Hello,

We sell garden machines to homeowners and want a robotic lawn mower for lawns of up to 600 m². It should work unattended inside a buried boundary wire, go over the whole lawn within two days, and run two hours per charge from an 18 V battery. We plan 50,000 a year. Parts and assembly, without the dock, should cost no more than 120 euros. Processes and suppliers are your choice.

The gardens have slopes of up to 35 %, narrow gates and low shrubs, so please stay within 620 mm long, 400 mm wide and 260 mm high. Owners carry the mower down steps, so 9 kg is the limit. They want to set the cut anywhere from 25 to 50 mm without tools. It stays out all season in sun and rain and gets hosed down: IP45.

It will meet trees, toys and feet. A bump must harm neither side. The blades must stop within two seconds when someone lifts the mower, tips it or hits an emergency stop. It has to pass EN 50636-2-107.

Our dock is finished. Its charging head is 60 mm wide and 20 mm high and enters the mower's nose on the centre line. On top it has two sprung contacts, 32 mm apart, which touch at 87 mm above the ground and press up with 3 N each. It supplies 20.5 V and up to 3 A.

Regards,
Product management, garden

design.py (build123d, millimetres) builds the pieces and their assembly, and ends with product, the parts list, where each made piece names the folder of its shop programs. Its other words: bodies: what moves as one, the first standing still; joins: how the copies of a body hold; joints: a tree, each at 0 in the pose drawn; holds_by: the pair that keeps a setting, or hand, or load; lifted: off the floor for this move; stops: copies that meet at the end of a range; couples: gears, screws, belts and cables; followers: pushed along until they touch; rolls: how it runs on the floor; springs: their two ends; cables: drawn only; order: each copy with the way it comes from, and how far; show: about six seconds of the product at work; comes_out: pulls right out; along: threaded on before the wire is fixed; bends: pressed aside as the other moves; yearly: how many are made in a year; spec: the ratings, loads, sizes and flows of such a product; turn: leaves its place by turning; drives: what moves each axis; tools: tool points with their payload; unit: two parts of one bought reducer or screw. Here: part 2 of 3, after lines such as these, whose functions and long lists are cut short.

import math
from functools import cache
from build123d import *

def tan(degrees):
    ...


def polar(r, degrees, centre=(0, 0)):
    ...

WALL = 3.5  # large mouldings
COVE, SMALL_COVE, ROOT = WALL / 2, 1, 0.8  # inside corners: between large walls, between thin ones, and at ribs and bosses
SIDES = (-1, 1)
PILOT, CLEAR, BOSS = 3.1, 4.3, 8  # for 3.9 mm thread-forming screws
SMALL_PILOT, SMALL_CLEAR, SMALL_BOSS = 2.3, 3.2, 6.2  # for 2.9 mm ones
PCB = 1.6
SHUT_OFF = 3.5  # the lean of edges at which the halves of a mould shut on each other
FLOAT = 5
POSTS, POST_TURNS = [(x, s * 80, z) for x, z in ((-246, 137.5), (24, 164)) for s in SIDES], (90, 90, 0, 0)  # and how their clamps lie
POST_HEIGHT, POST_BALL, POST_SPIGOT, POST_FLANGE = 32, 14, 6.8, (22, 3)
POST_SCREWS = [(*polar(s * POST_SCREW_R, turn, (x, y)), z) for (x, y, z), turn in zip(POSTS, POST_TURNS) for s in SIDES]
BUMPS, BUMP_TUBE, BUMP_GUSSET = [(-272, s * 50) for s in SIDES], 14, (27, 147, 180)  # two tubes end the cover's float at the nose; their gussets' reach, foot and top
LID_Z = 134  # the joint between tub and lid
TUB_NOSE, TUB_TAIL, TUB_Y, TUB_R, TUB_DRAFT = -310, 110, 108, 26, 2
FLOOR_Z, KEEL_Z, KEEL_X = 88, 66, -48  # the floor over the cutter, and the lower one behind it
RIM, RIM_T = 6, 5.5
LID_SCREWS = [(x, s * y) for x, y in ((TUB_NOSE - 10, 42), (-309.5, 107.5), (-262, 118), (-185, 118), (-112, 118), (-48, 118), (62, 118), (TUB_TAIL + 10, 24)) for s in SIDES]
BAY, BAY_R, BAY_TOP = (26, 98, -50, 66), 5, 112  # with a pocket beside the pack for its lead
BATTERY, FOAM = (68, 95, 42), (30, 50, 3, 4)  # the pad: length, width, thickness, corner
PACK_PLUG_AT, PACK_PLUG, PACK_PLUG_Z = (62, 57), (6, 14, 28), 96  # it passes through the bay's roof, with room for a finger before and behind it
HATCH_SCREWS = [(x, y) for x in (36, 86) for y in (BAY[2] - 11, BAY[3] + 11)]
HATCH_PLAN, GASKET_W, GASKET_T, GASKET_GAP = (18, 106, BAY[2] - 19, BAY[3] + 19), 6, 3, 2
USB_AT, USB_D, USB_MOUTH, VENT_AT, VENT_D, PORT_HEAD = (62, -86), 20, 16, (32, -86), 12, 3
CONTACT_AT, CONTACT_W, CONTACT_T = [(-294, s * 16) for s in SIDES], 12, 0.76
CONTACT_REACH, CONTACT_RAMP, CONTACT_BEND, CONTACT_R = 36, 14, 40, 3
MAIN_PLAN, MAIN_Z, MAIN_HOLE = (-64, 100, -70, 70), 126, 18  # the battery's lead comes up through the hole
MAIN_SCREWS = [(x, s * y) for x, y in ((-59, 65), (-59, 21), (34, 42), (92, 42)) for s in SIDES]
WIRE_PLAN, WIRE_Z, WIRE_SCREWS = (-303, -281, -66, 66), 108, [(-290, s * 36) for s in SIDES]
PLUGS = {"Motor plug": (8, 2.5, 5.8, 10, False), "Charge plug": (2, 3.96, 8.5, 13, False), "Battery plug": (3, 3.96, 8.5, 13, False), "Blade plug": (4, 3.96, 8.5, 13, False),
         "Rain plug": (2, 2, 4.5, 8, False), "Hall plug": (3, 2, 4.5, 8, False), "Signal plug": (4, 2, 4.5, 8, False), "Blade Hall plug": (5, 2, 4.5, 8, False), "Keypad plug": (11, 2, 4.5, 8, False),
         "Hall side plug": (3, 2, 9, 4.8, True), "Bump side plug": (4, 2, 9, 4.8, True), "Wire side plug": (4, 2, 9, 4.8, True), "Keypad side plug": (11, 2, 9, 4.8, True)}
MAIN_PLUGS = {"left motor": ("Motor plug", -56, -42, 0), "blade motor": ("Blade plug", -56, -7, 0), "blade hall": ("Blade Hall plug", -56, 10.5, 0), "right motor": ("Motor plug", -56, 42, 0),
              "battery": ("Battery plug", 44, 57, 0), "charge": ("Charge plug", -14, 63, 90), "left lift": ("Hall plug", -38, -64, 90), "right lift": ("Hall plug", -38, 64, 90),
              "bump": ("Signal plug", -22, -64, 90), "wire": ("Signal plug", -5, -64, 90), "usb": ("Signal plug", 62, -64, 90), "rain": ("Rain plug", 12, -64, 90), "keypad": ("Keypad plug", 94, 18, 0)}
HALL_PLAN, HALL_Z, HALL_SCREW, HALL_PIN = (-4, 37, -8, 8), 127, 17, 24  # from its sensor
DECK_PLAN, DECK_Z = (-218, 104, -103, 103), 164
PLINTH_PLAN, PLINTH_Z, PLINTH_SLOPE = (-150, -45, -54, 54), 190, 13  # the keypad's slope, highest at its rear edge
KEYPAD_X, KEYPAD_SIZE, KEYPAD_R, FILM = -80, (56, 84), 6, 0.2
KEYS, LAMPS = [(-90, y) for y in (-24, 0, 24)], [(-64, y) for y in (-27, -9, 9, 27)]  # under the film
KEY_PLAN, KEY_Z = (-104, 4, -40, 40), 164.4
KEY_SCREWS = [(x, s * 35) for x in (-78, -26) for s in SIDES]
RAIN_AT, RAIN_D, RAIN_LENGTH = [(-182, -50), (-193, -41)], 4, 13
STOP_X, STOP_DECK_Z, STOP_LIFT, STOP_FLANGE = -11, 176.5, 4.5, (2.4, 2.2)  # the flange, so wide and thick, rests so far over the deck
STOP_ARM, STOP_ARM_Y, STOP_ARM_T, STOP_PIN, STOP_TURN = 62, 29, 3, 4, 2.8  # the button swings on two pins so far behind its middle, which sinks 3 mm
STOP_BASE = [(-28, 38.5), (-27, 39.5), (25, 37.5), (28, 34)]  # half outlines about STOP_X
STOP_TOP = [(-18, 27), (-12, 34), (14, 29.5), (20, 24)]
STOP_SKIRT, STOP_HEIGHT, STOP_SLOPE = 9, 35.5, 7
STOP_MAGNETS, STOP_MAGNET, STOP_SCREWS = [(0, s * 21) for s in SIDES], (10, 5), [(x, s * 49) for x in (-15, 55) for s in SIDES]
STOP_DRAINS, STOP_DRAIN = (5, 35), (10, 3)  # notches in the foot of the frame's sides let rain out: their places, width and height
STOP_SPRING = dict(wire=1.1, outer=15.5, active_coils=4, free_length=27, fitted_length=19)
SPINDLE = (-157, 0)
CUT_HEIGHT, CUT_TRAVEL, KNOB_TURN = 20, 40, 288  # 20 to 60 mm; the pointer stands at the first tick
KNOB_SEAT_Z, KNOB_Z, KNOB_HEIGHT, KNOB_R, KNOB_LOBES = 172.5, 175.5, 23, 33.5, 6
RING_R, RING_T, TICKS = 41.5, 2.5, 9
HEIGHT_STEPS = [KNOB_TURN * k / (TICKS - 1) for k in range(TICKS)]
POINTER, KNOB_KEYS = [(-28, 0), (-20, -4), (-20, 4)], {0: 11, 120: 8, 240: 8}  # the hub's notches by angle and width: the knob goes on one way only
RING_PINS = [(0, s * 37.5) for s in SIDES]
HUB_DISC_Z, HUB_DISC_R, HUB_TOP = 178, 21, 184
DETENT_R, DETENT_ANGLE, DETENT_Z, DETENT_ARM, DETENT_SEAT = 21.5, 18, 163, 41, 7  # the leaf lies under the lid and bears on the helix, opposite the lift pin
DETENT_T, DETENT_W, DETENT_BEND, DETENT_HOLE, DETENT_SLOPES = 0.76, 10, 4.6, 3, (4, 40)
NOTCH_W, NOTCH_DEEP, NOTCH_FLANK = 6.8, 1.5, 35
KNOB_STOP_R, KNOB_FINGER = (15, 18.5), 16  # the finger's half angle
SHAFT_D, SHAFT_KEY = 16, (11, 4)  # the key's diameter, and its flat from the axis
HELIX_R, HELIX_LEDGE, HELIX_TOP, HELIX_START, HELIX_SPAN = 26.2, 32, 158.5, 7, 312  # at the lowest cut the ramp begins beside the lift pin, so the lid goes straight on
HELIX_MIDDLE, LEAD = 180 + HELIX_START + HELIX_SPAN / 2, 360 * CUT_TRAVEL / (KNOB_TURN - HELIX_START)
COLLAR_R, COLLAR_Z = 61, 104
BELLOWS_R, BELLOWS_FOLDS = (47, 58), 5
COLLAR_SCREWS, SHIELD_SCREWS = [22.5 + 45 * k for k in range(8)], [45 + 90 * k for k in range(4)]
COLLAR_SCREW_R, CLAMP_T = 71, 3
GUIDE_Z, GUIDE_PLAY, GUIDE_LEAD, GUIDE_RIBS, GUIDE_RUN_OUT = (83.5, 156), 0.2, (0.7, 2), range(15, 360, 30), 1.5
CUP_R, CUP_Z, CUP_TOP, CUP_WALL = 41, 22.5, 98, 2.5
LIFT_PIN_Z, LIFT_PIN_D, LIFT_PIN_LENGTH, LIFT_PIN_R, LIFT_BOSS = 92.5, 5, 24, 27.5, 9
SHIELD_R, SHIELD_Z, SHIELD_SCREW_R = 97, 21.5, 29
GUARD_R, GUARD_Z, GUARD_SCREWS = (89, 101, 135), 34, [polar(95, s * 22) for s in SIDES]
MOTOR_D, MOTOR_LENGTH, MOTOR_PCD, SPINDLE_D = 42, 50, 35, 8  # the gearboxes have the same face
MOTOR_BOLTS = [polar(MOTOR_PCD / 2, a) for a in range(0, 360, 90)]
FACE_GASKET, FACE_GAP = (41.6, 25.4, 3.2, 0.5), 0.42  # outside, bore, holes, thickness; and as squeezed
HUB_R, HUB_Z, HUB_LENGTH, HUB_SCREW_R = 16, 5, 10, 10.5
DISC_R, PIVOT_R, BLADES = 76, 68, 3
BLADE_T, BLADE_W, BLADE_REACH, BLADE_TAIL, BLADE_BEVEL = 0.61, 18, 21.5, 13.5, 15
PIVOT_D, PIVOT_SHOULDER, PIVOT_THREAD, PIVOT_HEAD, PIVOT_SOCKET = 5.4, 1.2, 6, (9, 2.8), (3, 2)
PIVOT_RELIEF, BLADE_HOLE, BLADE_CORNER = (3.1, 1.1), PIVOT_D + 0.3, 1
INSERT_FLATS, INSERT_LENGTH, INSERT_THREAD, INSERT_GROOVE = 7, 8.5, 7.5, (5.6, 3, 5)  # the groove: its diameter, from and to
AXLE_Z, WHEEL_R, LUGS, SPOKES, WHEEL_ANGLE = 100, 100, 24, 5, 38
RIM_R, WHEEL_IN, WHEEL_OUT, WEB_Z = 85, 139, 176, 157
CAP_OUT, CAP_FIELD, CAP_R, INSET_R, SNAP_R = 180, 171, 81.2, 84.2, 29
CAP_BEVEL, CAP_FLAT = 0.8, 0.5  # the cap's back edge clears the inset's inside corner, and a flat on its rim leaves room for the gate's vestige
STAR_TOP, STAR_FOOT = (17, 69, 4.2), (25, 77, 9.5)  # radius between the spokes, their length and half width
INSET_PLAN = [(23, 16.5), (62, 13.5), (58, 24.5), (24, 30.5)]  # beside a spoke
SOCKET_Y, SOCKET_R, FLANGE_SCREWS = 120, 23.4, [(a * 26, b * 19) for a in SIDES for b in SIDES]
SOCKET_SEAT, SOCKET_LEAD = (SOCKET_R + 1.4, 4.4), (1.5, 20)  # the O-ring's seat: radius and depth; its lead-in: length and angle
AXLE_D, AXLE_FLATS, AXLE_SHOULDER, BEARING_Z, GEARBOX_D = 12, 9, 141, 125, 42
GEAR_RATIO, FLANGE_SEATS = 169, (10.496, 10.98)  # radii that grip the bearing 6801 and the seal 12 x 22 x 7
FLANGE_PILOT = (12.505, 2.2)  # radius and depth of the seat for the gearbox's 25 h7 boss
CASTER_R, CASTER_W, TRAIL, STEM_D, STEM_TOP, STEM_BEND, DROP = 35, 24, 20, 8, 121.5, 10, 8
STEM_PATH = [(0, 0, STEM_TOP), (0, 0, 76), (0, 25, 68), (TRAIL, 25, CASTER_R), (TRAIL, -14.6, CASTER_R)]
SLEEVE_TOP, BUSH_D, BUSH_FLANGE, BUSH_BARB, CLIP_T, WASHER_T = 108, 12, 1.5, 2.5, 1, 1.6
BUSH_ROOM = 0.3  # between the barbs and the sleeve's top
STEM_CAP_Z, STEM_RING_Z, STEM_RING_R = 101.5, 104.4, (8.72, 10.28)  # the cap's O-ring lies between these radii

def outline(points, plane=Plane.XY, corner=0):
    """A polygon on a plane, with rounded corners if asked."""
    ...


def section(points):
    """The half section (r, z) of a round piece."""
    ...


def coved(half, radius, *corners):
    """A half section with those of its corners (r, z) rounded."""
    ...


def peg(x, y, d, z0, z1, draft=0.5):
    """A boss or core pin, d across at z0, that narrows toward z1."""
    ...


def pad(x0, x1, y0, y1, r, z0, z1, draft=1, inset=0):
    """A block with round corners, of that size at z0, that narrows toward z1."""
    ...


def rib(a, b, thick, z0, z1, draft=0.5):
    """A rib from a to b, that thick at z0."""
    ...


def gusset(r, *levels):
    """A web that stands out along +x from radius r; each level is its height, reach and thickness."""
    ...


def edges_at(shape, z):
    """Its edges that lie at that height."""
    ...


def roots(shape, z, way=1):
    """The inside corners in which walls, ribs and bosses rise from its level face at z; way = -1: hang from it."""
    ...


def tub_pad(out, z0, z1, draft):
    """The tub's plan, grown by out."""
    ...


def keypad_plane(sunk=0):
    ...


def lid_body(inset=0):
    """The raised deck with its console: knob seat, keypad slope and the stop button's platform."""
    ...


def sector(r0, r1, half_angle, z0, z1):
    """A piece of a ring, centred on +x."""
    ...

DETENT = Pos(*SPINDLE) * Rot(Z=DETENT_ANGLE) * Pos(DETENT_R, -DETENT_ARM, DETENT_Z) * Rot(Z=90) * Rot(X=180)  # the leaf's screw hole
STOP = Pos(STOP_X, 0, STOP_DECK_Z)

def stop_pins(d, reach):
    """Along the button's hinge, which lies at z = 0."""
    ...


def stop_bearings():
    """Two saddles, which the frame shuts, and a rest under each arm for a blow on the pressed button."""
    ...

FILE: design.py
def make_lid():
    top, under, (sx, _), key_top = LID_Z + WALL, DECK_Z - WALL, SPINDLE, KEY_Z + PCB
    stop_screws, (seat, side) = [(STOP_X + x, y) for x, y in STOP_SCREWS], (DETENT_SEAT, DETENT_W / 2 + 0.15)
    detent_seat = [peg(0, 0, SMALL_BOSS + 0.2, -9, 0), pad(seat - 2, seat, -side - 1, side + 1, 0, -9, 0, 0.5)] + [rib((-2, s * (side + 1)), (seat, s * (side + 1)), 2, -9, 1.5) for s in SIDES]
    with BuildPart() as lid:
        add([tub_pad(RIM, LID_Z, top, 2), lid_body()] + [pad(x - 6, x + 6, y - 6, y + 6, 4, LID_Z, top, 2) for x, y in LID_SCREWS])
        fillet(roots(lid.part, top), COVE)
        add(lid_body(WALL), mode=Mode.SUBTRACT)
        # a lip inside the rim locates it; ribs stiffen the flat nose
        add([rib((TUB_NOSE + WALL + 1.5, -50), (TUB_NOSE + WALL + 1.5, 50), 2, LID_Z, LID_Z - 6)] + [rib((-275, s * (TUB_Y - WALL - 1.5)), (70, s * (TUB_Y - WALL - 1.5)), 2, LID_Z, LID_Z - 6) for s in SIDES]
            + [rib((TUB_NOSE + 8, y), (DECK_PLAN[0] - 1, y), 2, LID_Z, LID_Z - 5) for y in (-25, 25)])
        add([rib((x, 5 - DECK_PLAN[3]), (x, DECK_PLAN[3] - 5), 2.2, under + 1, under - 6) for x in (72, 86)])
        # on top: spigots for the posts and the stop spring, the button's bearings and rests, the rings that limit the cover's float, the knob's stop
        add([peg(x, y, POST_SPIGOT, z - 1, z + 7, 0) for x, y, z in POSTS] + [peg(STOP_X, 0, 12.8, STOP_DECK_Z - 1, STOP_DECK_Z + 5, 3)])
        add([STOP * piece for piece in stop_bearings()])
        add([peg(*at, BUMP_TUBE + 2 * FLOAT + 6, top - 1, top + 7, 1) - peg(*at, BUMP_TUBE + 2 * FLOAT + 0.1, top + 7, top - 1, 0.5) for at in BUMPS])
        fillet(roots(lid.part, top).filter_by(lambda edge: edge.length > math.pi * BUMP_TUBE), SMALL_COVE)
        add(Pos(sx, 0) * Rot(Z=-KNOB_TURN / 2) * sector(*KNOB_STOP_R, 180 - KNOB_TURN / 2 - KNOB_FINGER, KNOB_SEAT_Z, KNOB_SEAT_Z + 4))
        # underneath: the knob's bearing and the bosses
        add(peg(sx, 0, SHAFT_D + 8.4, KNOB_SEAT_Z - 1, HELIX_TOP + 0.4, 1))
        fillet(roots(lid.part, KNOB_SEAT_Z - WALL, -1).filter_by(lambda edge: edge.is_closed), COVE)
        add([peg(x, y, SMALL_BOSS, STOP_DECK_Z + (4 if x < PLINTH_PLAN[1] else -1), key_top) for x, y in KEY_SCREWS] + [peg(x, y, SMALL_BOSS, STOP_DECK_Z - 1, STOP_DECK_Z - 9) for x, y in stop_screws]
            + [peg(x, y, RAIN_D + 4.4, under + 1, under - 4) for x, y in RAIN_AT] + [peg(sx + x, y, 6, KNOB_SEAT_Z - 1, KNOB_SEAT_Z - 6) for x, y in RING_PINS]
            + [peg(x, y, SMALL_BOSS, z - 1, z - 9.5) for x, y, z in POST_SCREWS])
        add([(DETENT * piece) & lid_body(WALL - 1) for piece in detent_seat])
        extrude(keypad_plane(FILM) * Face(keypad_outline(0.3)), 5, mode=Mode.SUBTRACT)
        holes = [peg(x, y, CLEAR + 0.5, LID_Z, top, 0) for x, y in LID_SCREWS] + [peg(x, y, RAIN_D + 0.1, DECK_Z, under - 4, 0) for x, y in RAIN_AT]
        holes += [peg(x, y, 3, z - WALL, z + 5, 0) for x, y, z in POSTS] + [peg(STOP_X, 0, 7.5, STOP_DECK_Z - WALL, STOP_DECK_Z + 2.5, 3)]
        holes += [peg(x, y, SMALL_PILOT, z, z - 7.7, 0) for x, y, z in POST_SCREWS] + [peg(sx + x, y, 3, KNOB_SEAT_Z, KNOB_SEAT_Z - 4, 0) for x, y in RING_PINS]
        holes += [peg(sx, 0, SHAFT_D + 0.5, HELIX_TOP, KNOB_SEAT_Z, 0) + peg(sx, 0, SHAFT_D + 3, KNOB_SEAT_Z, KNOB_SEAT_Z - 2.8, 0), peg(sx, 0, SHAFT_D + 2.5, HELIX_TOP, HELIX_TOP + 1.5, 40), DETENT * peg(0, 0, SMALL_PILOT, 0, -6.5, 0)]
        holes += [peg(x, y, SMALL_PILOT, key_top, key_top + 8.6, 0) for x, y in KEY_SCREWS] + [peg(x, y, SMALL_PILOT, STOP_DECK_Z, STOP_DECK_Z - 7.5, 0) for x, y in stop_screws]
        holes += [peg(x, y, d, PLINTH_Z, key_top, 1) for spots, d in ((KEYS, 16), (LAMPS, 5)) for x, y in spots]
        add(holes, mode=Mode.SUBTRACT)
    return lid.part


def keypad_outline(grow=0):
    x, y = (size / 2 + grow for size in KEYPAD_SIZE)
    return outline([(-x, -y), (x, -y), (x, y), (-x, y)], corner=KEYPAD_R + grow).outer_wire()


def make_keypad_film():
    """Clear over the lamps; it gives over the keys."""
    with BuildPart() as film:
        extrude(Face(keypad_outline()), FILM)
    return film.part


def make_hatch():
    """Its face is z = 0; the gasket lies on it, and four pads limit the squeeze."""
    x0, x1 = BAY[:2]
    with BuildPart() as hatch:
        add(pad(*HATCH_PLAN, 8, 0, -WALL, 1))
        add([peg(x, y, BOSS, 0, GASKET_GAP, 2) for x, y in HATCH_SCREWS] + [rib((x0 + 6, y), (x1 - 6, y), 2, 0, GASKET_GAP + 2) for y in (-36, -12, 12, 36)])
        add([rib((x, HATCH_PLAN[2] + 6), (x, HATCH_PLAN[3] - 6), 2.4, 1 - WALL, -WALL - 12) for x in (x0 - GASKET_W / 2, x1 + GASKET_W / 2)])  # they keep the long sides from bowing
        add(pad(*BAY, BAY_R, 0, GASKET_GAP + 2, 1, 0.15) - pad(*BAY, BAY_R, GASKET_GAP + 2, 0, 1, 2))  # a spigot for the bay and the gasket
        add([peg(x, y, CLEAR, -WALL, GASKET_GAP, 0) for x, y in HATCH_SCREWS], mode=Mode.SUBTRACT)
    return hatch.part


def frame_of(plan, r, inner, outer):
    x0, x1, y0, y1 = plan
    rims = [outline([(x0 - g, y0 - g), (x1 + g, y0 - g), (x1 + g, y1 + g), (x0 - g, y1 + g)], corner=r + g) for g in (outer, inner)]
    return Face(rims[0].outer_wire(), [rims[1].outer_wire()])


def make_hatch_gasket():
    with BuildPart() as gasket:
        extrude(frame_of(BAY, BAY_R, 0, GASKET_W), GASKET_T, (0, 0, 1))
    return gasket.part


def make_battery_pad():
    length, width, thickness, corner = FOAM
    with BuildPart() as foam:
        with BuildSketch():
            RectangleRounded(length, width, corner)
        extrude(amount=thickness)
    return foam.part


def strip(points, thick, wide, radius):
    """A bent strip whose middle line (x, z) has round bends of that inner radius."""
    line = Wire.make_polygon([(x, -wide / 2, z) for x, z in points], close=False)
    line = line.fillet_2d(radius + thick / 2, [v for v in line.vertices() if any(math.dist((v.X, v.Z), p) < 1e-6 for p in points[1:-1])])
    return Solid.sweep(Plane(line @ 0, x_dir=(0, 1, 0), z_dir=line % 0) * outline([(0, -thick / 2), (wide, -thick / 2), (wide, thick / 2), (0, thick / 2)]), line)


def contact_line():
    knee = (-CONTACT_REACH, CONTACT_T / 2)
    return [(7, CONTACT_T / 2), knee, polar(CONTACT_RAMP, 180 - CONTACT_BEND, knee)]


def make_charging_contact():
    """The dock's head comes in through the nose window and slides under the ramp."""
    with BuildPart() as contact:
        add(strip(contact_line(), CONTACT_T, CONTACT_W, CONTACT_R))
        add(peg(0, 0, CLEAR, 0, CONTACT_T, 0), mode=Mode.SUBTRACT)
    return contact.part


RAIN_PROFILE = [(0, 2.4), (2.6, 2.4), (3.3, 1.6), (3.3, 0), (RAIN_D / 2, 0), (RAIN_D / 2, 0.5 - RAIN_LENGTH), (RAIN_D / 2 - 0.3, -RAIN_LENGTH), (0, -RAIN_LENGTH)]


def make_rain_electrode():
    with BuildPart() as pin:
        revolve(section(RAIN_PROFILE), Axis.Z)
    return pin.part


def make_usb_plug():
    r = USB_MOUTH / 2
    with BuildPart() as plug:
        revolve(section([(0, 0), (r - 2, 0), (r - 2, 3), (r - 0.3, 3), (r + 0.25, 2.2), (r + 0.25, 0), (11, 0), (10.5, -2), (0, -2)]), Axis.Z)
        add(pad(-8, 8, -1.6, 1.6, 1.2, -2, -14, 1))  # a tab to pull it by
    return plug.part


# ---- Console ----

def stop_rim(half, z, inset=0, slope=0):
    points = [(x - inset * math.copysign(1, x), y - inset * math.copysign(1, y)) for x, y in half + [(x, -y) for x, y in half[::-1]]]
    return Wire.make_polygon([(x, y, z + x * tan(slope)) for x, y in points])


def stop_body(inset=0):
    foot = -1 if inset else 0
    return Solid.make_loft([stop_rim(STOP_BASE, foot, inset - 0.15), stop_rim(STOP_BASE, STOP_SKIRT, inset), stop_rim(STOP_TOP, STOP_HEIGHT - inset, inset * 0.8, STOP_SLOPE)], True)


def make_stop_button():
    """Its flange and its hinge are z = 0. Two magnets work the two Hall sensors under the lid: 14 mT at rest, 23 mT pressed. It takes 9 N at its front edge and 17 N at the rear."""
    seat, (magnet_d, magnet_t), (wide, thick) = STOP_SPRING["fitted_length"] - STOP_LIFT, STOP_MAGNET, STOP_FLANGE
    room = stop_body(2)
    with BuildPart() as inside:
        add([peg(0, 0, 13.2, STOP_HEIGHT + 5, seat - 5, 0.7)] + [rib(polar(5, a), polar(9, a), 1.4, STOP_HEIGHT + 5, seat) for a in range(45, 360, 90)] + [peg(x, y, magnet_d + 4, STOP_HEIGHT + 5, 0.5, 0.8) for x, y in STOP_MAGNETS])
        add([peg(0, 0, 9.6, seat - 5, STOP_HEIGHT + 5, 0.7)] + [peg(x, y, magnet_d + 0.25, 0.5, 0.5 + magnet_t, 0.8) + peg(x, y, magnet_d - 0.8, 0.5, STOP_HEIGHT + 5, 0.7) for x, y in STOP_MAGNETS], mode=Mode.SUBTRACT)
    with BuildPart() as button:
        add(stop_body())
        fillet(button.faces().sort_by(Axis.Z)[-1].edges(), 1.5)
        add(Solid.extrude(Face(stop_rim(STOP_BASE, 0, -wide)), (0, 0, thick)))
        add([rib((STOP_BASE[-1][0] - 1, s * STOP_ARM_Y), (STOP_ARM + 3, s * STOP_ARM_Y), STOP_ARM_T, 0, 6) for s in SIDES] + stop_pins(STOP_PIN, 5.5))
        add(room.fillet(SMALL_COVE, room.faces().sort_by(Axis.Z)[-1].edges()) - inside.part, mode=Mode.SUBTRACT)
        ceiling = button.faces().filter_by(lambda face: face.normal_at().Z < -0.9 and face.center().Z > seat).sort_by(SortBy.AREA)[-1]
        fillet([*roots(button.part, thick), *ceiling.inner_wires().edges()], SMALL_COVE / 2)
    return button.part


def stop_frame_body(inset=0):
    return pad(-33, STOP_ARM + 9, -44.6, 44.6, 3, 0, STOP_LIFT + STOP_FLANGE[1] + 2 - inset, 1, inset)


def stop_drains():
    """Each runs across both sides of the frame."""
    (wide, high), reach = STOP_DRAIN, STOP_SCREWS[-1][1]
    blocks = [pad(x - wide / 2, x + wide / 2, -reach, reach, 0, 0, high, SHUT_OFF) for x in STOP_DRAINS]
    return [block.fillet(SMALL_COVE, edges_at(block, high).filter_by(Axis.Y)) for block in blocks]


def make_stop_frame():
    """Keeps the button down and its pins in their saddles; it stands on the lid at z = 0."""
    high, y = STOP_LIFT + STOP_FLANGE[1], STOP_ARM_Y + STOP_ARM_T / 2 + 0.6
    with BuildPart() as frame:
        add([stop_frame_body()] + [pad(x - 6, x + 6, y - 6, y + 6, 3, 0, 2.5, 1) for x, y in STOP_SCREWS])
        add([stop_frame_body(2), Solid.extrude(Face(stop_rim(STOP_BASE, high, -0.8)), (0, 0, 2)), pad(0, STOP_ARM + 4, -y, y, 1, high, high + 2, 0)], mode=Mode.SUBTRACT)
        add([peg(x, y, SMALL_CLEAR, 0, 2.5, 0) for x, y in STOP_SCREWS] + stop_drains(), mode=Mode.SUBTRACT)
    return frame.part


def make_stop_spring():
    with BuildPart() as spring:
        r = STOP_SPRING["outer"] / 2
        revolve(section([(r, 0), (r, STOP_SPRING["fitted_length"]), (r - STOP_SPRING["wire"], STOP_SPRING["fitted_length"]), (r - STOP_SPRING["wire"], 0)]), Axis.Z)
    return spring.part


def knob_body(inset=0):
    """A round skirt and a drum with a hollow between each two lobes."""
    top, r = KNOB_HEIGHT - inset, KNOB_R - inset
    drum = Solid.revolve(section([(0, -inset), (r + 0.03 * inset, -inset), (r - 0.1, 2.5 - 0.4 * inset), (r - 2, 5.5 - 0.4 * inset), (r - 3.4, top - 2.2 + 0.4 * inset), (r - 5 + 0.6 * inset, top - 0.8), (r - 20, top), (0, top)]), 360, Axis.Z)
    flute = Solid.revolve(section([(0, 3.5 - inset), (12 + 0.4 * inset, 4.2 - inset), (15.5 + inset, 8 - 0.6 * inset), (18.3 + inset, KNOB_HEIGHT + 1), (0, KNOB_HEIGHT + 1)]), 360, Axis.Z)
    return (drum - [Rot(Z=(k + 0.5) * 360 / KNOB_LOBES) * Pos(42.5) * flute for k in range(KNOB_LOBES)]).solid()


def make_knob():
    disc = HUB_DISC_Z - KNOB_Z
    r, room = HUB_DISC_R - 1.5, knob_body(2)
    flutes = room.edges().filter_by(lambda edge: edge.length > KNOB_R / 2 and not edge.is_closed and edge.center().Z > KNOB_HEIGHT - 4 and math.hypot(edge.center().X, edge.center().Y) > r)  # where they meet the top
    with BuildPart() as fingers:  # they key into the hub's notches and snap under its disc; a firm pull frees them
        revolve(section([(r + 0.1, disc - 1.6), (r + 1.7, disc - 1.6), (r + 2, KNOB_HEIGHT), (r - 2.2, KNOB_HEIGHT), (r - 2, disc + 2.5), (r + 0.05, disc + 2.5), (r + 0.05, disc + 0.05), (r - 0.3, disc - 0.3), (r - 0.3, disc - 0.7)]), Axis.Z)
        add([Rot(Z=a) * pad(10, 30, -w / 2, w / 2, 0, KNOB_HEIGHT, 0, 0.5, 0.1) for a, w in KNOB_KEYS.items()], mode=Mode.INTERSECT)
    with BuildPart() as knob:
        add(knob_body())
        add(room.fillet(SMALL_COVE, flutes) - fingers.part, mode=Mode.SUBTRACT)
        extrude(outline(POINTER, Plane.XY.offset(KNOB_HEIGHT - 1.1), 0.4), 2, (0, 0, 1), mode=Mode.SUBTRACT)
    return knob.part


def keyed(play, z0, z1):
    """The end of the helix's shaft: round, with one flat."""
    d, flat = SHAFT_KEY
    return peg(0, 0, d + play, z0, z1, 0.7) & pad(-d, d, -d, flat + play / 2, 0, z0, z1, 0.7)


def make_knob_hub():
    """Screwed to the helix, it hangs it from the lid; it has the stop finger."""
    seat, disc, top = 0, HUB_DISC_Z - KNOB_SEAT_Z, HUB_TOP - KNOB_SEAT_Z
    with BuildPart() as hub:
        revolve(section([(CLEAR / 2, top + 2), (8, top + 2), (8.2, disc + 2.5), (HUB_DISC_R, disc + 2.5), (HUB_DISC_R, disc), (11, disc), (10.9, seat), (SHAFT_D / 2 + 0.1, seat), (SHAFT_D / 2 + 0.1, disc - 0.5), (CLEAR / 2, disc - 0.5)]), Axis.Z)
        add(Rot(Z=180) * sector(KNOB_STOP_R[0] + 0.3, KNOB_STOP_R[1] - 0.3, KNOB_FINGER, disc + 1, 0.6))
        add(keyed(0.05, disc - 3.5, top), mode=Mode.SUBTRACT)
        add([Rot(Z=a) * (pad(10, 30, -w / 2, w / 2, 0, disc, disc + 2.5, 0) - peg(0, 0, 2 * HUB_DISC_R - 3, 0, top, 0)) for a, w in KNOB_KEYS.items()], mode=Mode.SUBTRACT)
    return hub.part


def detent_line():
    """From the screw, over the edge of its seat, to the hump that is drawn 0.1 into a notch."""
    (arm, flank), z, r = DETENT_SLOPES, DETENT_T / 2, DETENT_BEND + DETENT_T
    centre = DETENT_Z - HELIX_TOP + NOTCH_W / 2 * tan(NOTCH_FLANK) - r / math.cos(math.radians(NOTCH_FLANK)) + 0.1
    crest, root = centre + (r - z) / math.cos(math.radians(flank)), DETENT_SEAT + 0.2
    run = ((DETENT_ARM - root) * tan(flank) - crest + z) / (tan(flank) - tan(arm))
    return [(-4, z), (root, z), (root + run, z + run * tan(arm)), (DETENT_ARM, crest), (DETENT_ARM + 4.5, crest - 4.5 * tan(flank))]


def make_detent_spring():
    """It presses with 16 N and holds 0.35 N m; the cutter's weight and the bellows turn the helix with 0.09 N m."""
    with BuildPart() as leaf:
        add(strip(detent_line(), DETENT_T, DETENT_W, DETENT_BEND))
        add(peg(0, 0, DETENT_HOLE, 0, DETENT_T, 0), mode=Mode.SUBTRACT)
    return leaf.part


def make_scale_ring():
    with BuildPart() as scale_ring:
        revolve(section([(KNOB_R - 1, 0), (RING_R, 0), (RING_R, RING_T - 0.8), (RING_R - 1, RING_T), (KNOB_R - 0.9, RING_T)]), Axis.Z)
        add([peg(x, y, 2.8, 0, -3.5, 0) for x, y in RING_PINS])
        add([Rot(Z=180 - a) * pad(KNOB_R + 1.5, RING_R - 2, -1.2, 1.2, 0, RING_T, RING_T - 0.5, 5) for a in HEIGHT_STEPS], mode=Mode.SUBTRACT)
    return scale_ring.part


# ---- Cutter ----

HELIX_Z = CUT_HEIGHT + LIFT_PIN_Z - LIFT_PIN_D / 2 / math.cos(math.atan(LEAD / math.tau / LIFT_PIN_R)) + LEAD * HELIX_SPAN / 720  # the middle of the ramp


def spiral(r0, r1, z0, z1, span):
    """A band along the helix's lead, centred on the middle of the ramp; z0 and z1 are measured from its sliding face."""
    steps = [span * (k / 24 - 0.5) for k in range(25)]
    return Solid.make_loft([Rot(Z=HELIX_MIDDLE + a) * section([(r, HELIX_Z + up + LEAD * a / 360) for r, up in ((r0, z0), (r1, z0), (r1, z1), (r0, z1))]).outer_wire() for a in steps])


def under_helix(lift=0, reach=40):
    """What lies below the ramp, and the gap between its ends."""
    high = HELIX_Z + LEAD * HELIX_SPAN / 720 - 2.9 + lift
    gap = Solid.extrude(outline([(10.4, 80), (-10.5, 80), (-10.5, high), (5 + lift, high), (10.4, 100)], Plane.YZ.offset(15)), (reach - 15, 0, 0))
    return [spiral(18, reach, -70, lift - 3, HELIX_SPAN + 6), Rot(Z=HELIX_MIDDLE - 180) * gap]


def make_helix():
    """Turning the knob clockwise raises the cutter: its lift pin rides on the ramp."""
    foot, shoulder = 100, HUB_DISC_Z - 0.5
    with BuildPart() as helix:
        revolve(section([(HELIX_R - 2.4, foot), (HELIX_R + 0.1, foot), (HELIX_R - 0.6, HELIX_TOP), (SHAFT_D / 2 + 0.1, HELIX_TOP), (SHAFT_D / 2 - 0.1, shoulder - 2.5), (0, shoulder - 2.5), (0, shoulder - 7), (5.2, shoulder - 7),
                         (5.5, HELIX_TOP - 3), (HELIX_R - 3.1, HELIX_TOP - 3)]), Axis.Z)
        fillet(roots(helix.part, HELIX_TOP - 3, -1), 1.5)
        fillet(roots(helix.part, HELIX_TOP), ROOT)
        add([spiral(HELIX_R - 1.5, HELIX_LEDGE, -4, 0, HELIX_SPAN), keyed(0, shoulder - 3, HUB_TOP)])
        fillet(helix.edges().filter_by(lambda edge: 0.1 < abs((edge % 0.5).Z) < 0.5 and edge.length > 10 and math.hypot(edge.center().X, edge.center().Y) < HELIX_R + 1), SMALL_COVE)  # where the ramp meets the drum
        for room in under_helix():
            add(room, mode=Mode.SUBTRACT)
        add(peg(0, 0, PILOT + 0.1, HUB_TOP, shoulder - 5.5, 0.6), mode=Mode.SUBTRACT)
        half, root = NOTCH_W / 2, NOTCH_W / 2 - NOTCH_DEEP / tan(NOTCH_FLANK)
        notch = Solid.extrude(outline([(-half, HELIX_TOP), (half, HELIX_TOP), (root, HELIX_TOP - NOTCH_DEEP), (-root, HELIX_TOP - NOTCH_DEEP)], Plane.YZ.offset(DETENT_R - 6)), (12, 0, 0))
        add([Rot(Z=DETENT_ANGLE + a) * notch for a in HEIGHT_STEPS], mode=Mode.SUBTRACT)
    return helix.part


def lift_pin_hole():
    return Solid.make_cylinder(LIFT_PIN_D / 2 - 0.02, 16, Plane((3 - CUP_R, 0, LIFT_PIN_Z), z_dir=(-1, 0, 0)))


def lead_slot():
    """It narrows until it holds the motor's leads."""
    return pad(CUP_R - 6, CUP_R + 5, -4.3, 4.3, 0, CUP_TOP, CUP_TOP - 19, 1)


def make_motor_cup():
    """Its outside is straight, and slides in the guide sleeve."""
    floor, half = CUP_Z + CUP_WALL, LIFT_BOSS / 2
    shield_screws = [polar(SHIELD_SCREW_R, a) for a in SHIELD_SCREWS]
    with BuildPart() as cup:
        revolve(section([(0, CUP_Z - 7), (13.4, CUP_Z - 7), (13.5, CUP_Z), (CUP_R - 1, CUP_Z), (CUP_R, CUP_Z + 1), (CUP_R, CUP_TOP - 0.5), (CUP_R - 0.5, CUP_TOP), (0, CUP_TOP)]), Axis.Z)
        fillet(roots(cup.part, CUP_Z, -1), SMALL_COVE)
        add(Pos(Z=LIFT_PIN_Z) * Rot(Y=-90) * pad(-half, half, -half, half, 1, CUP_R - 1, LIFT_PIN_R + LIFT_PIN_LENGTH, 0.5))
        add(peg(0, 0, 2 * (CUP_R - CUP_WALL), CUP_TOP, floor), mode=Mode.SUBTRACT)
        fillet(roots(cup.part, floor), CUP_WALL / 2)
        add([peg(x, y, SMALL_BOSS + 0.4, floor - 1, floor + 7) for x, y in shield_screws] + [peg(x, y, 7, CUP_Z, SHIELD_Z, 1) for x, y in shield_screws])
        holes = [peg(0, 0, 21.94, CUP_Z - 7, CUP_Z, 0) + peg(0, 0, 16, CUP_Z, floor, 0), lift_pin_hole(), lead_slot()]
        add(holes + [peg(x, y, 3.3, CUP_Z, floor, 0) for x, y in MOTOR_BOLTS] + [peg(x, y, SMALL_PILOT, SHIELD_Z, floor + 5, 0) for x, y in shield_screws], mode=Mode.SUBTRACT)
    return cup.part


def make_motor_gasket():
    """Under the face of each motor, it seals the screw holes."""
    outside, bore, hole, thickness = FACE_GASKET
    with BuildPart() as gasket:
        with BuildSketch():
            Circle(outside / 2)
            Circle(bore / 2, mode=Mode.SUBTRACT)
            with Locations(MOTOR_BOLTS):
                Circle(hole / 2, mode=Mode.SUBTRACT)
        extrude(amount=thickness)
    return gasket.part


def bellows_line(side):
    """One face of the wall, from the lower flange up: side is 1 outside and -1 inside."""
    low = CUT_HEIGHT + SHIELD_Z
    pitch = (COLLAR_Z - low - 2) / (BELLOWS_FOLDS + 0.5)
    return [(BELLOWS_R[k % 2] + side * 1.1, low + 2 + k * pitch / 2) for k in range(2 * BELLOWS_FOLDS + 2)]


def make_bellows():
    """Moulded at its length for the lowest cut, it only ever pushes the cutter down. Both flanges are 1 thick; the bead on each is squeezed flat."""
    low, bead = CUT_HEIGHT + SHIELD_Z, 0.35
    outer, inner = bellows_line(1), bellows_line(-1)
    upper = [(COLLAR_R + 1, COLLAR_Z), (COLLAR_R + 1.6, COLLAR_Z - bead), (COLLAR_R + 2.2, COLLAR_Z - bead), (COLLAR_R + 2.8, COLLAR_Z), (COLLAR_R + 4, COLLAR_Z), (COLLAR_R + 4, COLLAR_Z + 1), (inner[-1][0], COLLAR_Z + 1)]
    lower = [(inner[0][0], low + 1), (38, low + 1), (37.4, low + 1 + bead), (36.8, low + 1 + bead), (36.2, low + 1), (34, low + 1), (34, low), (outer[0][0], low)]
    with BuildPart() as bellows:
        revolve(section(outer + upper + inner[::-1] + lower), Axis.Z)
    return bellows.part

def make_guide_sleeve(bored=True):
    """The motor cup slides on its ribs, 33 mm deep at the least and 28 mm from the lift pin's load. The pin's boss runs in its channel and rests on its flange, which clamps the bellows."""
    (foot, top), under, over = GUIDE_Z, COLLAR_Z + 1, COLLAR_Z + 1 + CLAMP_T
    bore, outer, reach, half = CUP_R + GUIDE_PLAY, CUP_R + 3.5, LIFT_PIN_R + LIFT_PIN_LENGTH, LIFT_BOSS / 2 + GUIDE_PLAY + (top - over) * tan(0.5)
    with BuildPart() as sleeve:
        with BuildSketch(Plane.XY.offset(under)):
            Circle(COLLAR_R + 5)
            with Locations([polar(COLLAR_SCREW_R - 2, a) for a in COLLAR_SCREWS]):
                Circle(6.5)
            with Locations([polar(COLLAR_SCREW_R, a) for a in COLLAR_SCREWS]):
                Circle(SMALL_CLEAR / 2, mode=Mode.SUBTRACT)
        extrude(amount=CLAMP_T)
        add([peg(0, 0, 2 * outer, under, foot), peg(0, 0, 2 * outer, over, top), pad(-reach - 3.6, -CUP_R + 5, -half - 2.4, half + 2.4, 2.4, over, top, 0.5)])
        fillet(sleeve.edges().filter_by(lambda edge: edge.length > top - over - 1 and abs((edge % 0.5).Z) > 0.99 and -outer < edge.center().X < 0), 2)  # beside the channel
        fillet(roots(sleeve.part, over) + roots(sleeve.part, under, -1), SMALL_COVE)
        add([Rot(Z=a) * gusset(outer - 1.5, (over, COLLAR_R + 3, 2), (over + 30, outer + 1, 1.4)) for a in COLLAR_SCREWS])
        fillet(roots(sleeve.part, over) + edges_at(sleeve.part, over + 30).filter_by(GeomType.CIRCLE), 0.5)
        add([peg(0, 0, 2 * bore + 1.8, top, foot), pad(-reach - 1.2, 0, -half, half, ROOT + 0.2, top, over, 0.5), pad(0, outer + 2.5, -6, 6, 0, top, over)], mode=Mode.SUBTRACT)  # the rear slot is for the leads
        add([Rot(Z=a) * gusset(bore + 1.5, (foot + GUIDE_RUN_OUT, bore - 1, 3.2), (top, bore - 0.3, 1.8)) for a in GUIDE_RIBS])
        if bored:  # the ribs are moulded with draft, and bored straight
            revolve(section([(0, foot), (bore, foot), (bore, top - GUIDE_LEAD[1]), (bore + GUIDE_LEAD[0], top), (0, top)]), Axis.Z, mode=Mode.SUBTRACT)
    return sleeve.part


def make_blade_shield():
    top, under = SHIELD_Z, SHIELD_Z - WALL
    outside, inside = [(SHIELD_R - 10, top), (SHIELD_R - 2, top - 6)], [(SHIELD_R - 5, top - 7.9), (SHIELD_R - 11.1, under)]  # the corners of its shoulder
    with BuildPart() as shield:
        revolve(coved(coved(section([(22, top), *outside, (SHIELD_R, 4.5), (SHIELD_R, 2), (SHIELD_R - 3.2, 2), *inside, (22, under)]), 2 * COVE, *inside), 2 * COVE + WALL, *outside), Axis.Z)
        add([rib(polar(36, a), polar(SHIELD_R - 9, a), 2, under + 1, under - 4) for a in range(15, 360, 30)])
        fillet(roots(shield.part, under, -1), ROOT)
        add([peg(*polar(SHIELD_SCREW_R, a), SMALL_CLEAR, under, top, 0) for a in SHIELD_SCREWS], mode=Mode.SUBTRACT)
    return shield.part


def guard_line(inset):
    """The guard's underside, or the face that lies so far above it."""
    flange, wall, skid = GUARD_R
    return [(flange, FLOOR_Z - WALL + inset), (wall + inset, FLOOR_Z - WALL + inset), (wall + 2 + inset, GUARD_Z + inset), (skid - 8 - 0.4 * inset, GUARD_Z + inset), (skid, GUARD_Z + 8 + 0.8 * inset)]


def make_blade_guard():
    """One each side keeps toes from the blades; it is drawn round +x."""
    under, over = guard_line(0), guard_line(WALL)
    with BuildPart() as guard:
        revolve(coved(section(under + over[::-1]), COVE, *under[1:4], *over[1:4]), Axis.Z)
        for a in range(-27, 28, 9):
            add(Rot(Z=a) * gusset(GUARD_R[1] + 2.5, (GUARD_Z + 2, GUARD_R[2] - 9, 2.6), (FLOOR_Z - 12, GUARD_R[1] + 6, 1.8)))
        add(pad(0, 150, -68, 68, 0, GUARD_Z, FLOOR_Z, 1), mode=Mode.INTERSECT)
        add([peg(x, y, SMALL_CLEAR, FLOOR_Z - WALL, FLOOR_Z, 0) for x, y in GUARD_SCREWS], mode=Mode.SUBTRACT)
    return guard.part


HUB_LIP = (14.2, 4)  # inner radius and height of the labyrinth's lip
HUB_SPIGOT = (6, 2)  # it centres the disc
HUB_SET_Z, HUB_CHAMFER = 5, 0.4
HUB_SCREWS = [60 + k * 360 / BLADES for k in range(BLADES)]


def make_blade_hub():
    (lip_r, lip), (spigot_r, spigot), c = HUB_LIP, HUB_SPIGOT, HUB_CHAMFER
    with BuildPart() as hub:
        revolve(section([(SPINDLE_D / 2, -spigot), (spigot_r - c, -spigot), (spigot_r, c - spigot), (spigot_r, 0), (HUB_R - c, 0), (HUB_R, c), (HUB_R, HUB_LENGTH + lip), (lip_r, HUB_LENGTH + lip), (lip_r, HUB_LENGTH), (SPINDLE_D / 2, HUB_LENGTH)]), Axis.Z)
        with Locations([polar(HUB_SCREW_R, a) for a in HUB_SCREWS]):
            Cylinder(2, HUB_LENGTH, align=(Align.CENTER, Align.CENTER, Align.MIN), mode=Mode.SUBTRACT)
        add(Solid.make_cylinder(2, HUB_R, Plane((0, 0, HUB_SET_Z), z_dir=(1, 0, 0))), mode=Mode.SUBTRACT)
    return hub.part


DISC_LINE = [(HUB_SPIGOT[0] + 0.1, HUB_Z - 2.5), (20, HUB_Z - 2.5), (32, 8), (40, 8), (58, 2.2), (DISC_R, 2.2)]  # its underside


INSERT_Z = PIVOT_SHOULDER - 0.1
INSERTS = [Rot(Z=k * 360 / BLADES) * Pos(PIVOT_R, 0, INSERT_Z) for k in range(BLADES)]


def make_blade_insert(bored=True):
    """Its flats hold it against turning and its groove against pulling out; the screw's shoulder seats on its face."""
    d, start, end = INSERT_GROOVE
    with BuildPart() as insert:
        with BuildSketch():
            RegularPolygon(INSERT_FLATS / 2, 6, major_radius=False)
        extrude(amount=INSERT_LENGTH)
        revolve(section([(d / 2, start), (INSERT_FLATS, start), (INSERT_FLATS, end), (d / 2, end)]), Axis.Z, mode=Mode.SUBTRACT)
        if bored:
            add(peg(0, 0, 4, 0, INSERT_THREAD, 0), mode=Mode.SUBTRACT)
    return insert.part


def make_blade_disc():
    """It is moulded round its three inserts."""
    pivots, rooms = [tuple(place.position)[:2] for place in INSERTS], [place * make_blade_insert(False) for place in INSERTS]
    with BuildPart() as disc:
        revolve(section(DISC_LINE + [(DISC_R - 0.08, 8), (DISC_R - 2.2, 8), (DISC_R - 2.4, 4.7)] + [(r, z + 2.5) for r, z in DISC_LINE[-2::-1]]), Axis.Z)
        add([peg(x, y, 12.6, 3, INSERT_Z + INSERT_LENGTH + 2, 1) for x, y in pivots] + [peg(x, y, 12.6, 3, INSERT_Z, 2) for x, y in pivots])
        add(rooms + [peg(*polar(HUB_SCREW_R, a), CLEAR, 0, HUB_Z, 0) for a in HUB_SCREWS], mode=Mode.SUBTRACT)
    return disc.part


BLADE_PLAN = [(-BLADE_TAIL, -4), (5 - BLADE_TAIL, -BLADE_W / 2), (BLADE_REACH, -BLADE_W / 2), (BLADE_REACH, BLADE_W / 2), (5 - BLADE_TAIL, BLADE_W / 2), (-BLADE_TAIL, 4)]


def make_blade():
    with BuildPart() as blade:
        extrude(outline(BLADE_PLAN, corner=BLADE_CORNER), BLADE_T, (0, 0, 1))
        add(peg(0, 0, BLADE_HOLE, 0, BLADE_T, 0), mode=Mode.SUBTRACT)
        for s in SIDES:  # both long edges cut, so that the disc can run either way
            edge = s * BLADE_W / 2
            extrude(outline([(edge, 0), (edge, 1), (edge - s / tan(BLADE_BEVEL), 1)], Plane.YZ), 30, both=True, mode=Mode.SUBTRACT)
    return blade.part


PIVOT_CROWN = [(0, PIVOT_HEAD[1]), (PIVOT_HEAD[0] / 2 - 0.8, PIVOT_HEAD[1]), (PIVOT_HEAD[0] / 2, PIVOT_HEAD[1] - 0.8), (PIVOT_HEAD[0] / 2, 0)]


def make_blade_screw():
    """M4 with a shoulder, so that the blade swings when it is tight."""
    (flats, deep), (neck, relief), r, tip = PIVOT_SOCKET, PIVOT_RELIEF, PIVOT_D / 2, -PIVOT_SHOULDER - PIVOT_THREAD
    with BuildPart() as screw:
        revolve(section(PIVOT_CROWN + [(r, 0), (r, -PIVOT_SHOULDER), (neck / 2, -PIVOT_SHOULDER), (neck / 2, -PIVOT_SHOULDER - relief), (2, -PIVOT_SHOULDER - relief), (2, tip), (0, tip)]), Axis.Z)
        with BuildSketch(Plane.XY.offset(PIVOT_HEAD[1])):
            RegularPolygon(flats / 2, 6, major_radius=False)
        extrude(amount=-deep, mode=Mode.SUBTRACT)
    return screw.part


# ---- Drive wheels ----

def make_drive_flange():
    """Carries the gearmotor, the axle's ball bearing and its lip seal."""
    y, step, mouth, (bearing, seal), (pilot, deep) = SOCKET_Y, BEARING_Z + 5, BEARING_Z + 12, FLANGE_SEATS, FLANGE_PILOT
    collar, under = SOCKET_SEAT[0] - 0.15, SOCKET_Y - SOCKET_LEAD[0] - 0.1  # it pushes the O-ring past the socket's lead-in
    with BuildPart() as flange:
        add(pad(-32, 32, -28, 28, 6, y, y + WALL, 1.5))
        revolve(section([(GEARBOX_D / 2 + 0.1, y), (GEARBOX_D / 2 + 0.3, y - 8), (SOCKET_R - 0.8, y - 8), (SOCKET_R - 0.3, y - 7), (SOCKET_R - 0.15, under), (collar, under), (collar + 0.05, y)]), Axis.Z)
        add([peg(0, 0, 27.6, y + 1, mouth, 1)] + [rib(polar(12, a), polar(30, a), 2.4, y + 1, y + 9, 1.5) for a in (55, 125, 235, 305)])
        revolve(section([(0, y), (pilot, y), (pilot, y + deep), (9, y + deep), (9, BEARING_Z), (bearing, BEARING_Z), (bearing, step), (seal, step), (seal, mouth - 0.5), (seal + 0.4, mouth), (0, mouth)]), Axis.Z, mode=Mode.SUBTRACT)
        add([peg(u, v, CLEAR, y, y + WALL, 1) for u, v in FLANGE_SCREWS] + [peg(u, v, 3.4, y, y + WALL, 1) for u, v in MOTOR_BOLTS], mode=Mode.SUBTRACT)
    return flange.part


def flatted(play, z0, z1):
    """The axle's end."""
    return peg(0, 0, AXLE_D + play, z0, z1, 0) & pad(-AXLE_D, AXLE_D, -(AXLE_FLATS + play) / 2, (AXLE_FLATS + play) / 2, 0, z0, z1, 0)


def spoke_angles(offset=0):
    return [offset + k * 360 / SPOKES for k in range(SPOKES)]


def snap_slots():
    return [Rot(Z=a) * (pad(SNAP_R - 8, SNAP_R + 5, -3.7, 3.7, 0, WEB_Z, WEB_Z + WALL, 0) & (peg(0, 0, 2 * SNAP_R, WEB_Z, WEB_Z + WALL, 0) - peg(0, 0, 2 * SNAP_R - 6, WEB_Z, WEB_Z + WALL, 0))) for a in spoke_angles()]


@cache
def make_wheel():
    web, mid = WEB_Z + WALL, WEB_Z + WALL / 2
    with BuildPart() as wheel:
        revolve(section([(0, AXLE_SHOULDER), (8.8, AXLE_SHOULDER), (9, WEB_Z), (RIM_R - 0.2, WEB_Z), (RIM_R, WHEEL_IN), (RIM_R + 3, WHEEL_IN), (RIM_R + 3.4, mid), (RIM_R + 3, WHEEL_OUT), (RIM_R, WHEEL_OUT), (RIM_R - 0.2, web),
                         (72, web), (71.9, CAP_FIELD - 4), (70.1, CAP_FIELD - 4), (70, web), (0, web)]), Axis.Z)
        revolve(section([(43.8, mid), (46.2, mid), (46, WHEEL_IN + 2), (44, WHEEL_IN + 2)]), Axis.Z)
        fillet(roots(wheel.part, WEB_Z, -1) + roots(wheel.part, web), SMALL_COVE)
        add([rib(polar(8 if a % 36 else 45, a), polar(RIM_R + 1, a), 2.4, mid, WHEEL_IN + 3) for a in range(0, 360, 18)])
        add([Rot(Z=a) * Solid.make_loft([outline([(RIM_R + 1, -w), (RIM_R + out, -w), (RIM_R + out, w), (RIM_R + 1, w)], Plane.XY.offset(z)).outer_wire()
                                         for z, out, w in ((WHEEL_IN + 5, 4.6, 1.1), (mid, 5, 1.3), (WHEEL_OUT - 7, 4.6, 1.1))], True) for a in range(0, 360, 30)])  # teeth that anchor the tread
        add([flatted(0.1, AXLE_SHOULDER, web), *snap_slots()], mode=Mode.SUBTRACT)
    return wheel.part


def tread_body():
    mid, base = WEB_Z + WALL / 2, RIM_R + 7
    with BuildPart() as tread:
        revolve(section([(RIM_R + 1, WHEEL_IN), (base, WHEEL_IN), (base + 0.3, mid - 2), (base + 3, mid - 1.2), (base + 3, mid + 1.2), (base + 0.3, mid + 2), (base, WHEEL_OUT - 1), (base - 1, WHEEL_OUT), (RIM_R + 1, WHEEL_OUT)]), Axis.Z)
        lug = Solid.make_loft([outline([(base - 1, -w - 1.2), (r, -w), (r, w), (base - 1, w + 1.2)], Plane.XY.offset(z)).outer_wire()
                               for z, r, w in ((WHEEL_IN + 1, WHEEL_R - 2.5, 1.2), (mid - 1.4, WHEEL_R, 1.6), (mid + 1.4, WHEEL_R, 1.6), (WHEEL_OUT - 6, WHEEL_R - 1, 1.35), (WHEEL_OUT - 1.5, WHEEL_R - 4.5, 1.2))], True)
        with PolarLocations(0, LUGS):
            add(lug)
    return tread.part


def make_tread():
    with BuildPart() as tread:
        add(tread_body())
        add(make_wheel(), mode=Mode.SUBTRACT)
    return tread.part


def inset_block(grow, z0, z1):
    rim = outline(INSET_PLAN, Plane.XY.offset(z0), 2.5).outer_wire()
    return Solid.extrude(Face(rim.offset_2d(grow) if grow else rim), (0, 0, z1 - z0))


def make_wheel_inset():
    """A dish behind the cap: its rim shows as a ring, and its five pads through the cap's windows."""
    low, high = CAP_FIELD - 4, CAP_FIELD - 2
    with BuildPart() as inset:
        revolve(section([(20, low), (INSET_R, low), (INSET_R - 0.15, CAP_OUT - 2.6), (INSET_R - 0.7, CAP_OUT - 2), (INSET_R - 2, CAP_OUT - 2), (INSET_R - 2.55, CAP_OUT - 2.6), (INSET_R - 2.7, high), (20, high)]), Axis.Z)
        fillet(roots(inset.part, high), SMALL_COVE)
        with PolarLocations(0, SPOKES):
            add(inset_block(0, high, high + 3))
            add(inset_block(-1.5, low, low + 3), mode=Mode.SUBTRACT)
            add(pad(SNAP_R - 4, SNAP_R + 1.5, -4, 4, 0, low, high, 0), mode=Mode.SUBTRACT)
    return inset.part


def cap_body(inset=0):
    def star(shape, z):
        valley, tip, half = shape
        points = [p for a in spoke_angles() for p in (polar(valley - 1.5 * inset, a - 180 / SPOKES), polar(half - 0.75 * inset, a - 90, polar(tip, a)), polar(half - 0.75 * inset, a + 90, polar(tip, a)))]
        return outline(points, Plane.XY.offset(z)).outer_wire()
    edge, field, top = CAP_R - inset, CAP_FIELD - inset, CAP_OUT - 2.5 - inset
    back, brim = CAP_FIELD - 2 - inset, [(edge - 0.2, top), (74.5 + 0.6 * inset, top)]
    half = section([(0, back), (edge - CAP_BEVEL, back), (edge, back + CAP_BEVEL), *brim, (69.5 + 0.6 * inset, field), (0, field)])
    spokes = Solid.make_loft([star(STAR_FOOT, CAP_FIELD - 1 - 0.7 * inset), star(STAR_TOP, CAP_OUT - inset)], True)
    if inset:
        half, spokes = coved(half, COVE, *brim), spokes.fillet(SMALL_COVE, edges_at(spokes, CAP_OUT - inset))
    return (Solid.revolve(half, 360, Axis.Z) + spokes).solid()


def make_wheel_cap():
    r = SNAP_R
    with BuildPart() as fingers:  # they snap through the wheel's web, and let go when the cap is prised
        revolve(section([(r - 2.1, CAP_OUT), (r + 0.7, CAP_OUT), (r + 0.45, WEB_Z + WALL + 2), (r - 0.03, WEB_Z + WALL), (r - 0.03, WEB_Z), (r + 0.45, WEB_Z - 0.3), (r + 0.45, WEB_Z - 0.9), (r - 0.5, WEB_Z - 3), (r - 1.8, WEB_Z - 3)]), Axis.Z)
        add([Rot(Z=a) * pad(15, 40, -3.7, 3.7, 0, CAP_OUT, WEB_Z - 4, 0.5) for a in spoke_angles()], mode=Mode.INTERSECT)
    with BuildPart() as cap:
        add(cap_body())
        add([cap_body(2), pad(CAP_R - CAP_FLAT, CAP_R + 5, -15, 15, 0, CAP_FIELD - 2, CAP_OUT, -1)], mode=Mode.SUBTRACT)
        add(fingers.part & pad(-40, 40, -40, 40, 0, WEB_Z - 4, CAP_OUT - 1, 0))
        with PolarLocations(0, SPOKES):
            add(inset_block(0.2, CAP_FIELD - 3, CAP_FIELD + 3), mode=Mode.SUBTRACT)
    return cap.part


# ---- Casters ----

def make_caster_stem():
    with BuildPart() as stem:
        with BuildLine() as path:
            FilletPolyline(*STEM_PATH, radius=STEM_BEND)
        with BuildSketch(Plane.XY.offset(STEM_TOP)):
            Circle(STEM_D / 2)
        sweep(path=path.wire())
    return stem.part


CASTER_SEAT = [(9.6, 2), (10.96, 2), (10.96, 9), (10.7, 9.35), (10.7, 9.6), (11.4, 10.4)]  # shoulder, seat, bead and lead-in


def make_caster_wheel():
    """Two bearings 608 are pressed in past a bead, against the shoulder in its hub."""
    r, half = CASTER_R, CASTER_W / 2
    upper = [(9.4, 0), *CASTER_SEAT, (13, CASTER_SEAT[-1][1]), (13.3, 1.5), (r - 3.9, 1.5), (r - 3.6, half), (r - 2.2, half), (r - 0.7, half - 3), (r, 0)]
    with BuildPart() as wheel:
        revolve(section(upper + [(x, -z) for x, z in upper[-2:0:-1]]), Axis.Z)
        add([rib(polar(12.5, a), polar(r - 3, a), 2, s, s * 5.5, 1) for a in range(0, 360, 45) for s in SIDES])
    return wheel.part


def make_caster_bush():
    """It snaps into its sleeve from below, and the stem keeps its two barbs from closing."""
    bore, r, length = STEM_D / 2 + 0.1, BUSH_D / 2 - 0.02, SLEEVE_TOP - FLOOR_Z
    with BuildPart() as barbs:
        revolve(section([(r - 1, length + BUSH_ROOM), (r + 0.45, length + BUSH_ROOM), (r + 0.45, length + BUSH_ROOM + 0.5), (r - 0.5, length + BUSH_BARB), (r - 1, length + BUSH_BARB)]), Axis.Z)
        add(pad(-8, 8, -3.5, 3.5, 0, length, length + BUSH_BARB, 0), mode=Mode.INTERSECT)
    with BuildPart() as bush:
        revolve(section([(bore + 0.4, -BUSH_FLANGE), (8, -BUSH_FLANGE), (8, 0), (r, 0), (r, length + 0.6), (r - 0.6, length + BUSH_BARB), (bore, length + BUSH_BARB), (bore, 0.4 - BUSH_FLANGE)]), Axis.Z)
        add(barbs.part)
        add(pad(-1, 1, -8, 8, 0, length - 8, length + BUSH_BARB, 0), mode=Mode.SUBTRACT)
    return bush.part


def make_stem_cap():
    """It shuts the sleeve's top on an O-ring; the Hall board lies on it and keeps it down."""
    (inner, outer), mouth, step = STEM_RING_R, STEM_CAP_Z, STEM_RING_Z + 1.4
    with BuildPart() as cap:
        revolve(section([(0, HALL_Z), (inner + 1.4, HALL_Z), (inner + 1.65, step + 1.5), (outer + 1.5, step + 1.5), (outer + 1.6, mouth), (outer + 0.4, mouth), (outer, mouth + 1.3), (outer, step),
                         (inner + 0.15, step), (inner - 0.1, HALL_Z - 1.5), (0, HALL_Z - 1.5)]), Axis.Z)
    return cap.part


# ---- Boards ----

def bare_board(plan, holes):
    x0, x1, y0, y1 = plan
    with BuildPart() as board:
        with BuildSketch():
            with Locations(((x0 + x1) / 2, (y0 + y1) / 2)):
                RectangleRounded(x1 - x0, y1 - y0, 2)
            for x, y, d in holes:
                with Locations((x, y)):
                    Circle(d / 2, mode=Mode.SUBTRACT)
        extrude(amount=PCB)
    return board.part


BOARD_HOLES = {name: [(x, y, SMALL_CLEAR) for x, y in spots] for name, spots in (("main", MAIN_SCREWS), ("wire", WIRE_SCREWS), ("keypad", KEY_SCREWS), ("hall", [(HALL_SCREW, 0)]))}
BOARD_HOLES["hall"].append((HALL_PIN, 0, 2.2))
BOARD_HOLES["main"].append((*PACK_PLUG_AT, MAIN_HOLE))


def make_main_board():
    heavy = [(*PLUGS[kind][:2], (x, y), turn) for kind, x, y, turn in MAIN_PLUGS.values() if PLUGS[kind][1] > 3]
    return bare_board(MAIN_PLAN, BOARD_HOLES["main"] + [(*polar((k - (ways - 1) / 2) * pitch, turn + 90, at), 1.7) for ways, pitch, at, turn in heavy for k in range(ways)])


def make_wire_board():
    return bare_board(WIRE_PLAN, BOARD_HOLES["wire"])


def make_keypad_board():
    return bare_board(KEY_PLAN, BOARD_HOLES["keypad"])


def make_hall_board():
    return bare_board(HALL_PLAN, BOARD_HOLES["hall"])


def make_bump_board():
    return bare_board(HALL_PLAN, BOARD_HOLES["hall"])


# ---- Bought parts ----

def ring_of(bore, outside, z0, z1):
    with BuildPart() as part:
        revolve(section([(bore / 2, z0), (outside / 2, z0), (outside / 2, z1), (bore / 2, z1)]), Axis.Z)
    return part.part


def pan_screw(d, length, head, high, point):
    """With a cross recess; point: the length over which its tip narrows."""
    with BuildPart() as screw:
        tip = 0.1 * d if point > 1 else 0.39 * d
        revolve(section([(0, high), (0.32 * head, high), (head / 2, 0.55 * high), (head / 2, 0), (d / 2, 0), (d / 2, point - length), (tip, -length), (0, -length)]), Axis.Z)
        with BuildSketch(Plane.XY.offset(high)):
            Rectangle(0.5 * head, 0.12 * head)
            Rectangle(0.12 * head, 0.5 * head)
        extrude(amount=-0.6 * high, mode=Mode.SUBTRACT)
    return screw.part


def hex_nut(d, flats, high, collar=0):
    with BuildPart() as nut:
        with BuildSketch():
            RegularPolygon(flats / 2, 6, major_radius=False)
        extrude(amount=high)
        if collar:
            add(peg(0, 0, flats - 0.8, high, high + collar, 15))
        add(peg(0, 0, d, 0, high + collar, 0), mode=Mode.SUBTRACT)
    return nut.part


def dowel(d, length):
    c = d / 10
    with BuildPart() as pin:
        revolve(section([(0, 0), (d / 2 - c, 0), (d / 2, c), (d / 2, length - c), (d / 2 - c, length), (0, length)]), Axis.Z)
    return pin.part


def make_set_screw():
    with BuildPart() as screw:
        revolve(section([(0, 0), (2, 0), (2, -9.5), (1.5, -10), (0, -10)]), Axis.Z)
        with BuildSketch():
            RegularPolygon(1, 6, major_radius=False)
        extrude(amount=-2.5, mode=Mode.SUBTRACT)
    return screw.part


def o_ring(bore, cord):
    with BuildPart() as part:
        Torus((bore + cord) / 2, cord / 2)
    return part.part


def bearing_rings(bore, outside, width):
    """Inner and outer ring; the shields are drawn with the outer one."""
    r, race, rim = bore / 2 + 0.16 * (outside - bore), outside / 2 - 0.12 * (outside - bore), outside / 2
    with BuildPart() as outer:
        revolve(section([(r + 0.05, 0.3), (race, 0.3), (race, 0), (rim, 0), (rim, width), (race, width), (race, width - 0.3), (r + 0.05, width - 0.3)]), Axis.Z)
    return ring_of(bore, 2 * r, 0, width), outer.part


def shaft_seal(d, outside=22, width=7):
    """Its air side is z = 0."""
    r, rim = d / 2, outside / 2
    with BuildPart() as seal:
        revolve(section([(r + 1.5, 0), (rim - 0.4, 0), (rim, 0.7), (rim, width), (rim - 1.3, width), (rim - 1.3, 2), (r + 2, 2), (r + 2.4, 6.5), (r + 1.5, 6.5), (r, 5), (r + 1.4, 2)]), Axis.Z)
    return seal.part


GEARBOX_LENGTH, DRIVE_MOTOR = 46, (36, 50)
GEARBOX_FACE = SOCKET_Y - FACE_GAP
DRIVE_END = GEARBOX_FACE - GEARBOX_LENGTH - DRIVE_MOTOR[1]


def make_gearmotor_case():
    """Stator, Hall board and the ring of the three-stage planetary gearbox."""
    front, joint, r = GEARBOX_FACE, GEARBOX_FACE - GEARBOX_LENGTH, DRIVE_MOTOR[0] / 2
    with BuildPart() as case:
        revolve(section([(0, DRIVE_END), (r - 1, DRIVE_END), (r, DRIVE_END + 1), (r, joint), (GEARBOX_D / 2, joint), (GEARBOX_D / 2, front), (12.5, front), (12.5, front + 2), (AXLE_D / 2 + 0.03, front + 2),
                         (AXLE_D / 2 + 0.03, front - 14), (14, front - 14), (14, joint + 6), (2.03, joint + 6), (2.03, joint - 6), (9, joint - 6), (9, DRIVE_END + 12), (2.03, DRIVE_END + 12), (2.03, DRIVE_END + 5), (0, DRIVE_END + 5)]), Axis.Z)
        add([peg(x, y, 3, front, front - 7, 0) for x, y in MOTOR_BOLTS], mode=Mode.SUBTRACT)
    return case.part


def make_gearmotor_rotor():
    joint = GEARBOX_FACE - GEARBOX_LENGTH
    with BuildPart() as rotor:
        revolve(section([(0, DRIVE_END + 5.1), (2, DRIVE_END + 5.1), (2, DRIVE_END + 12.1), (8.5, DRIVE_END + 12.1), (8.5, joint - 6.1), (2, joint - 6.1), (2, joint + 6.1), (3.5, joint + 6.1), (3.5, joint + 12), (0, joint + 12)]), Axis.Z)
    return rotor.part


AXLE_END = WEB_Z + WALL + 12
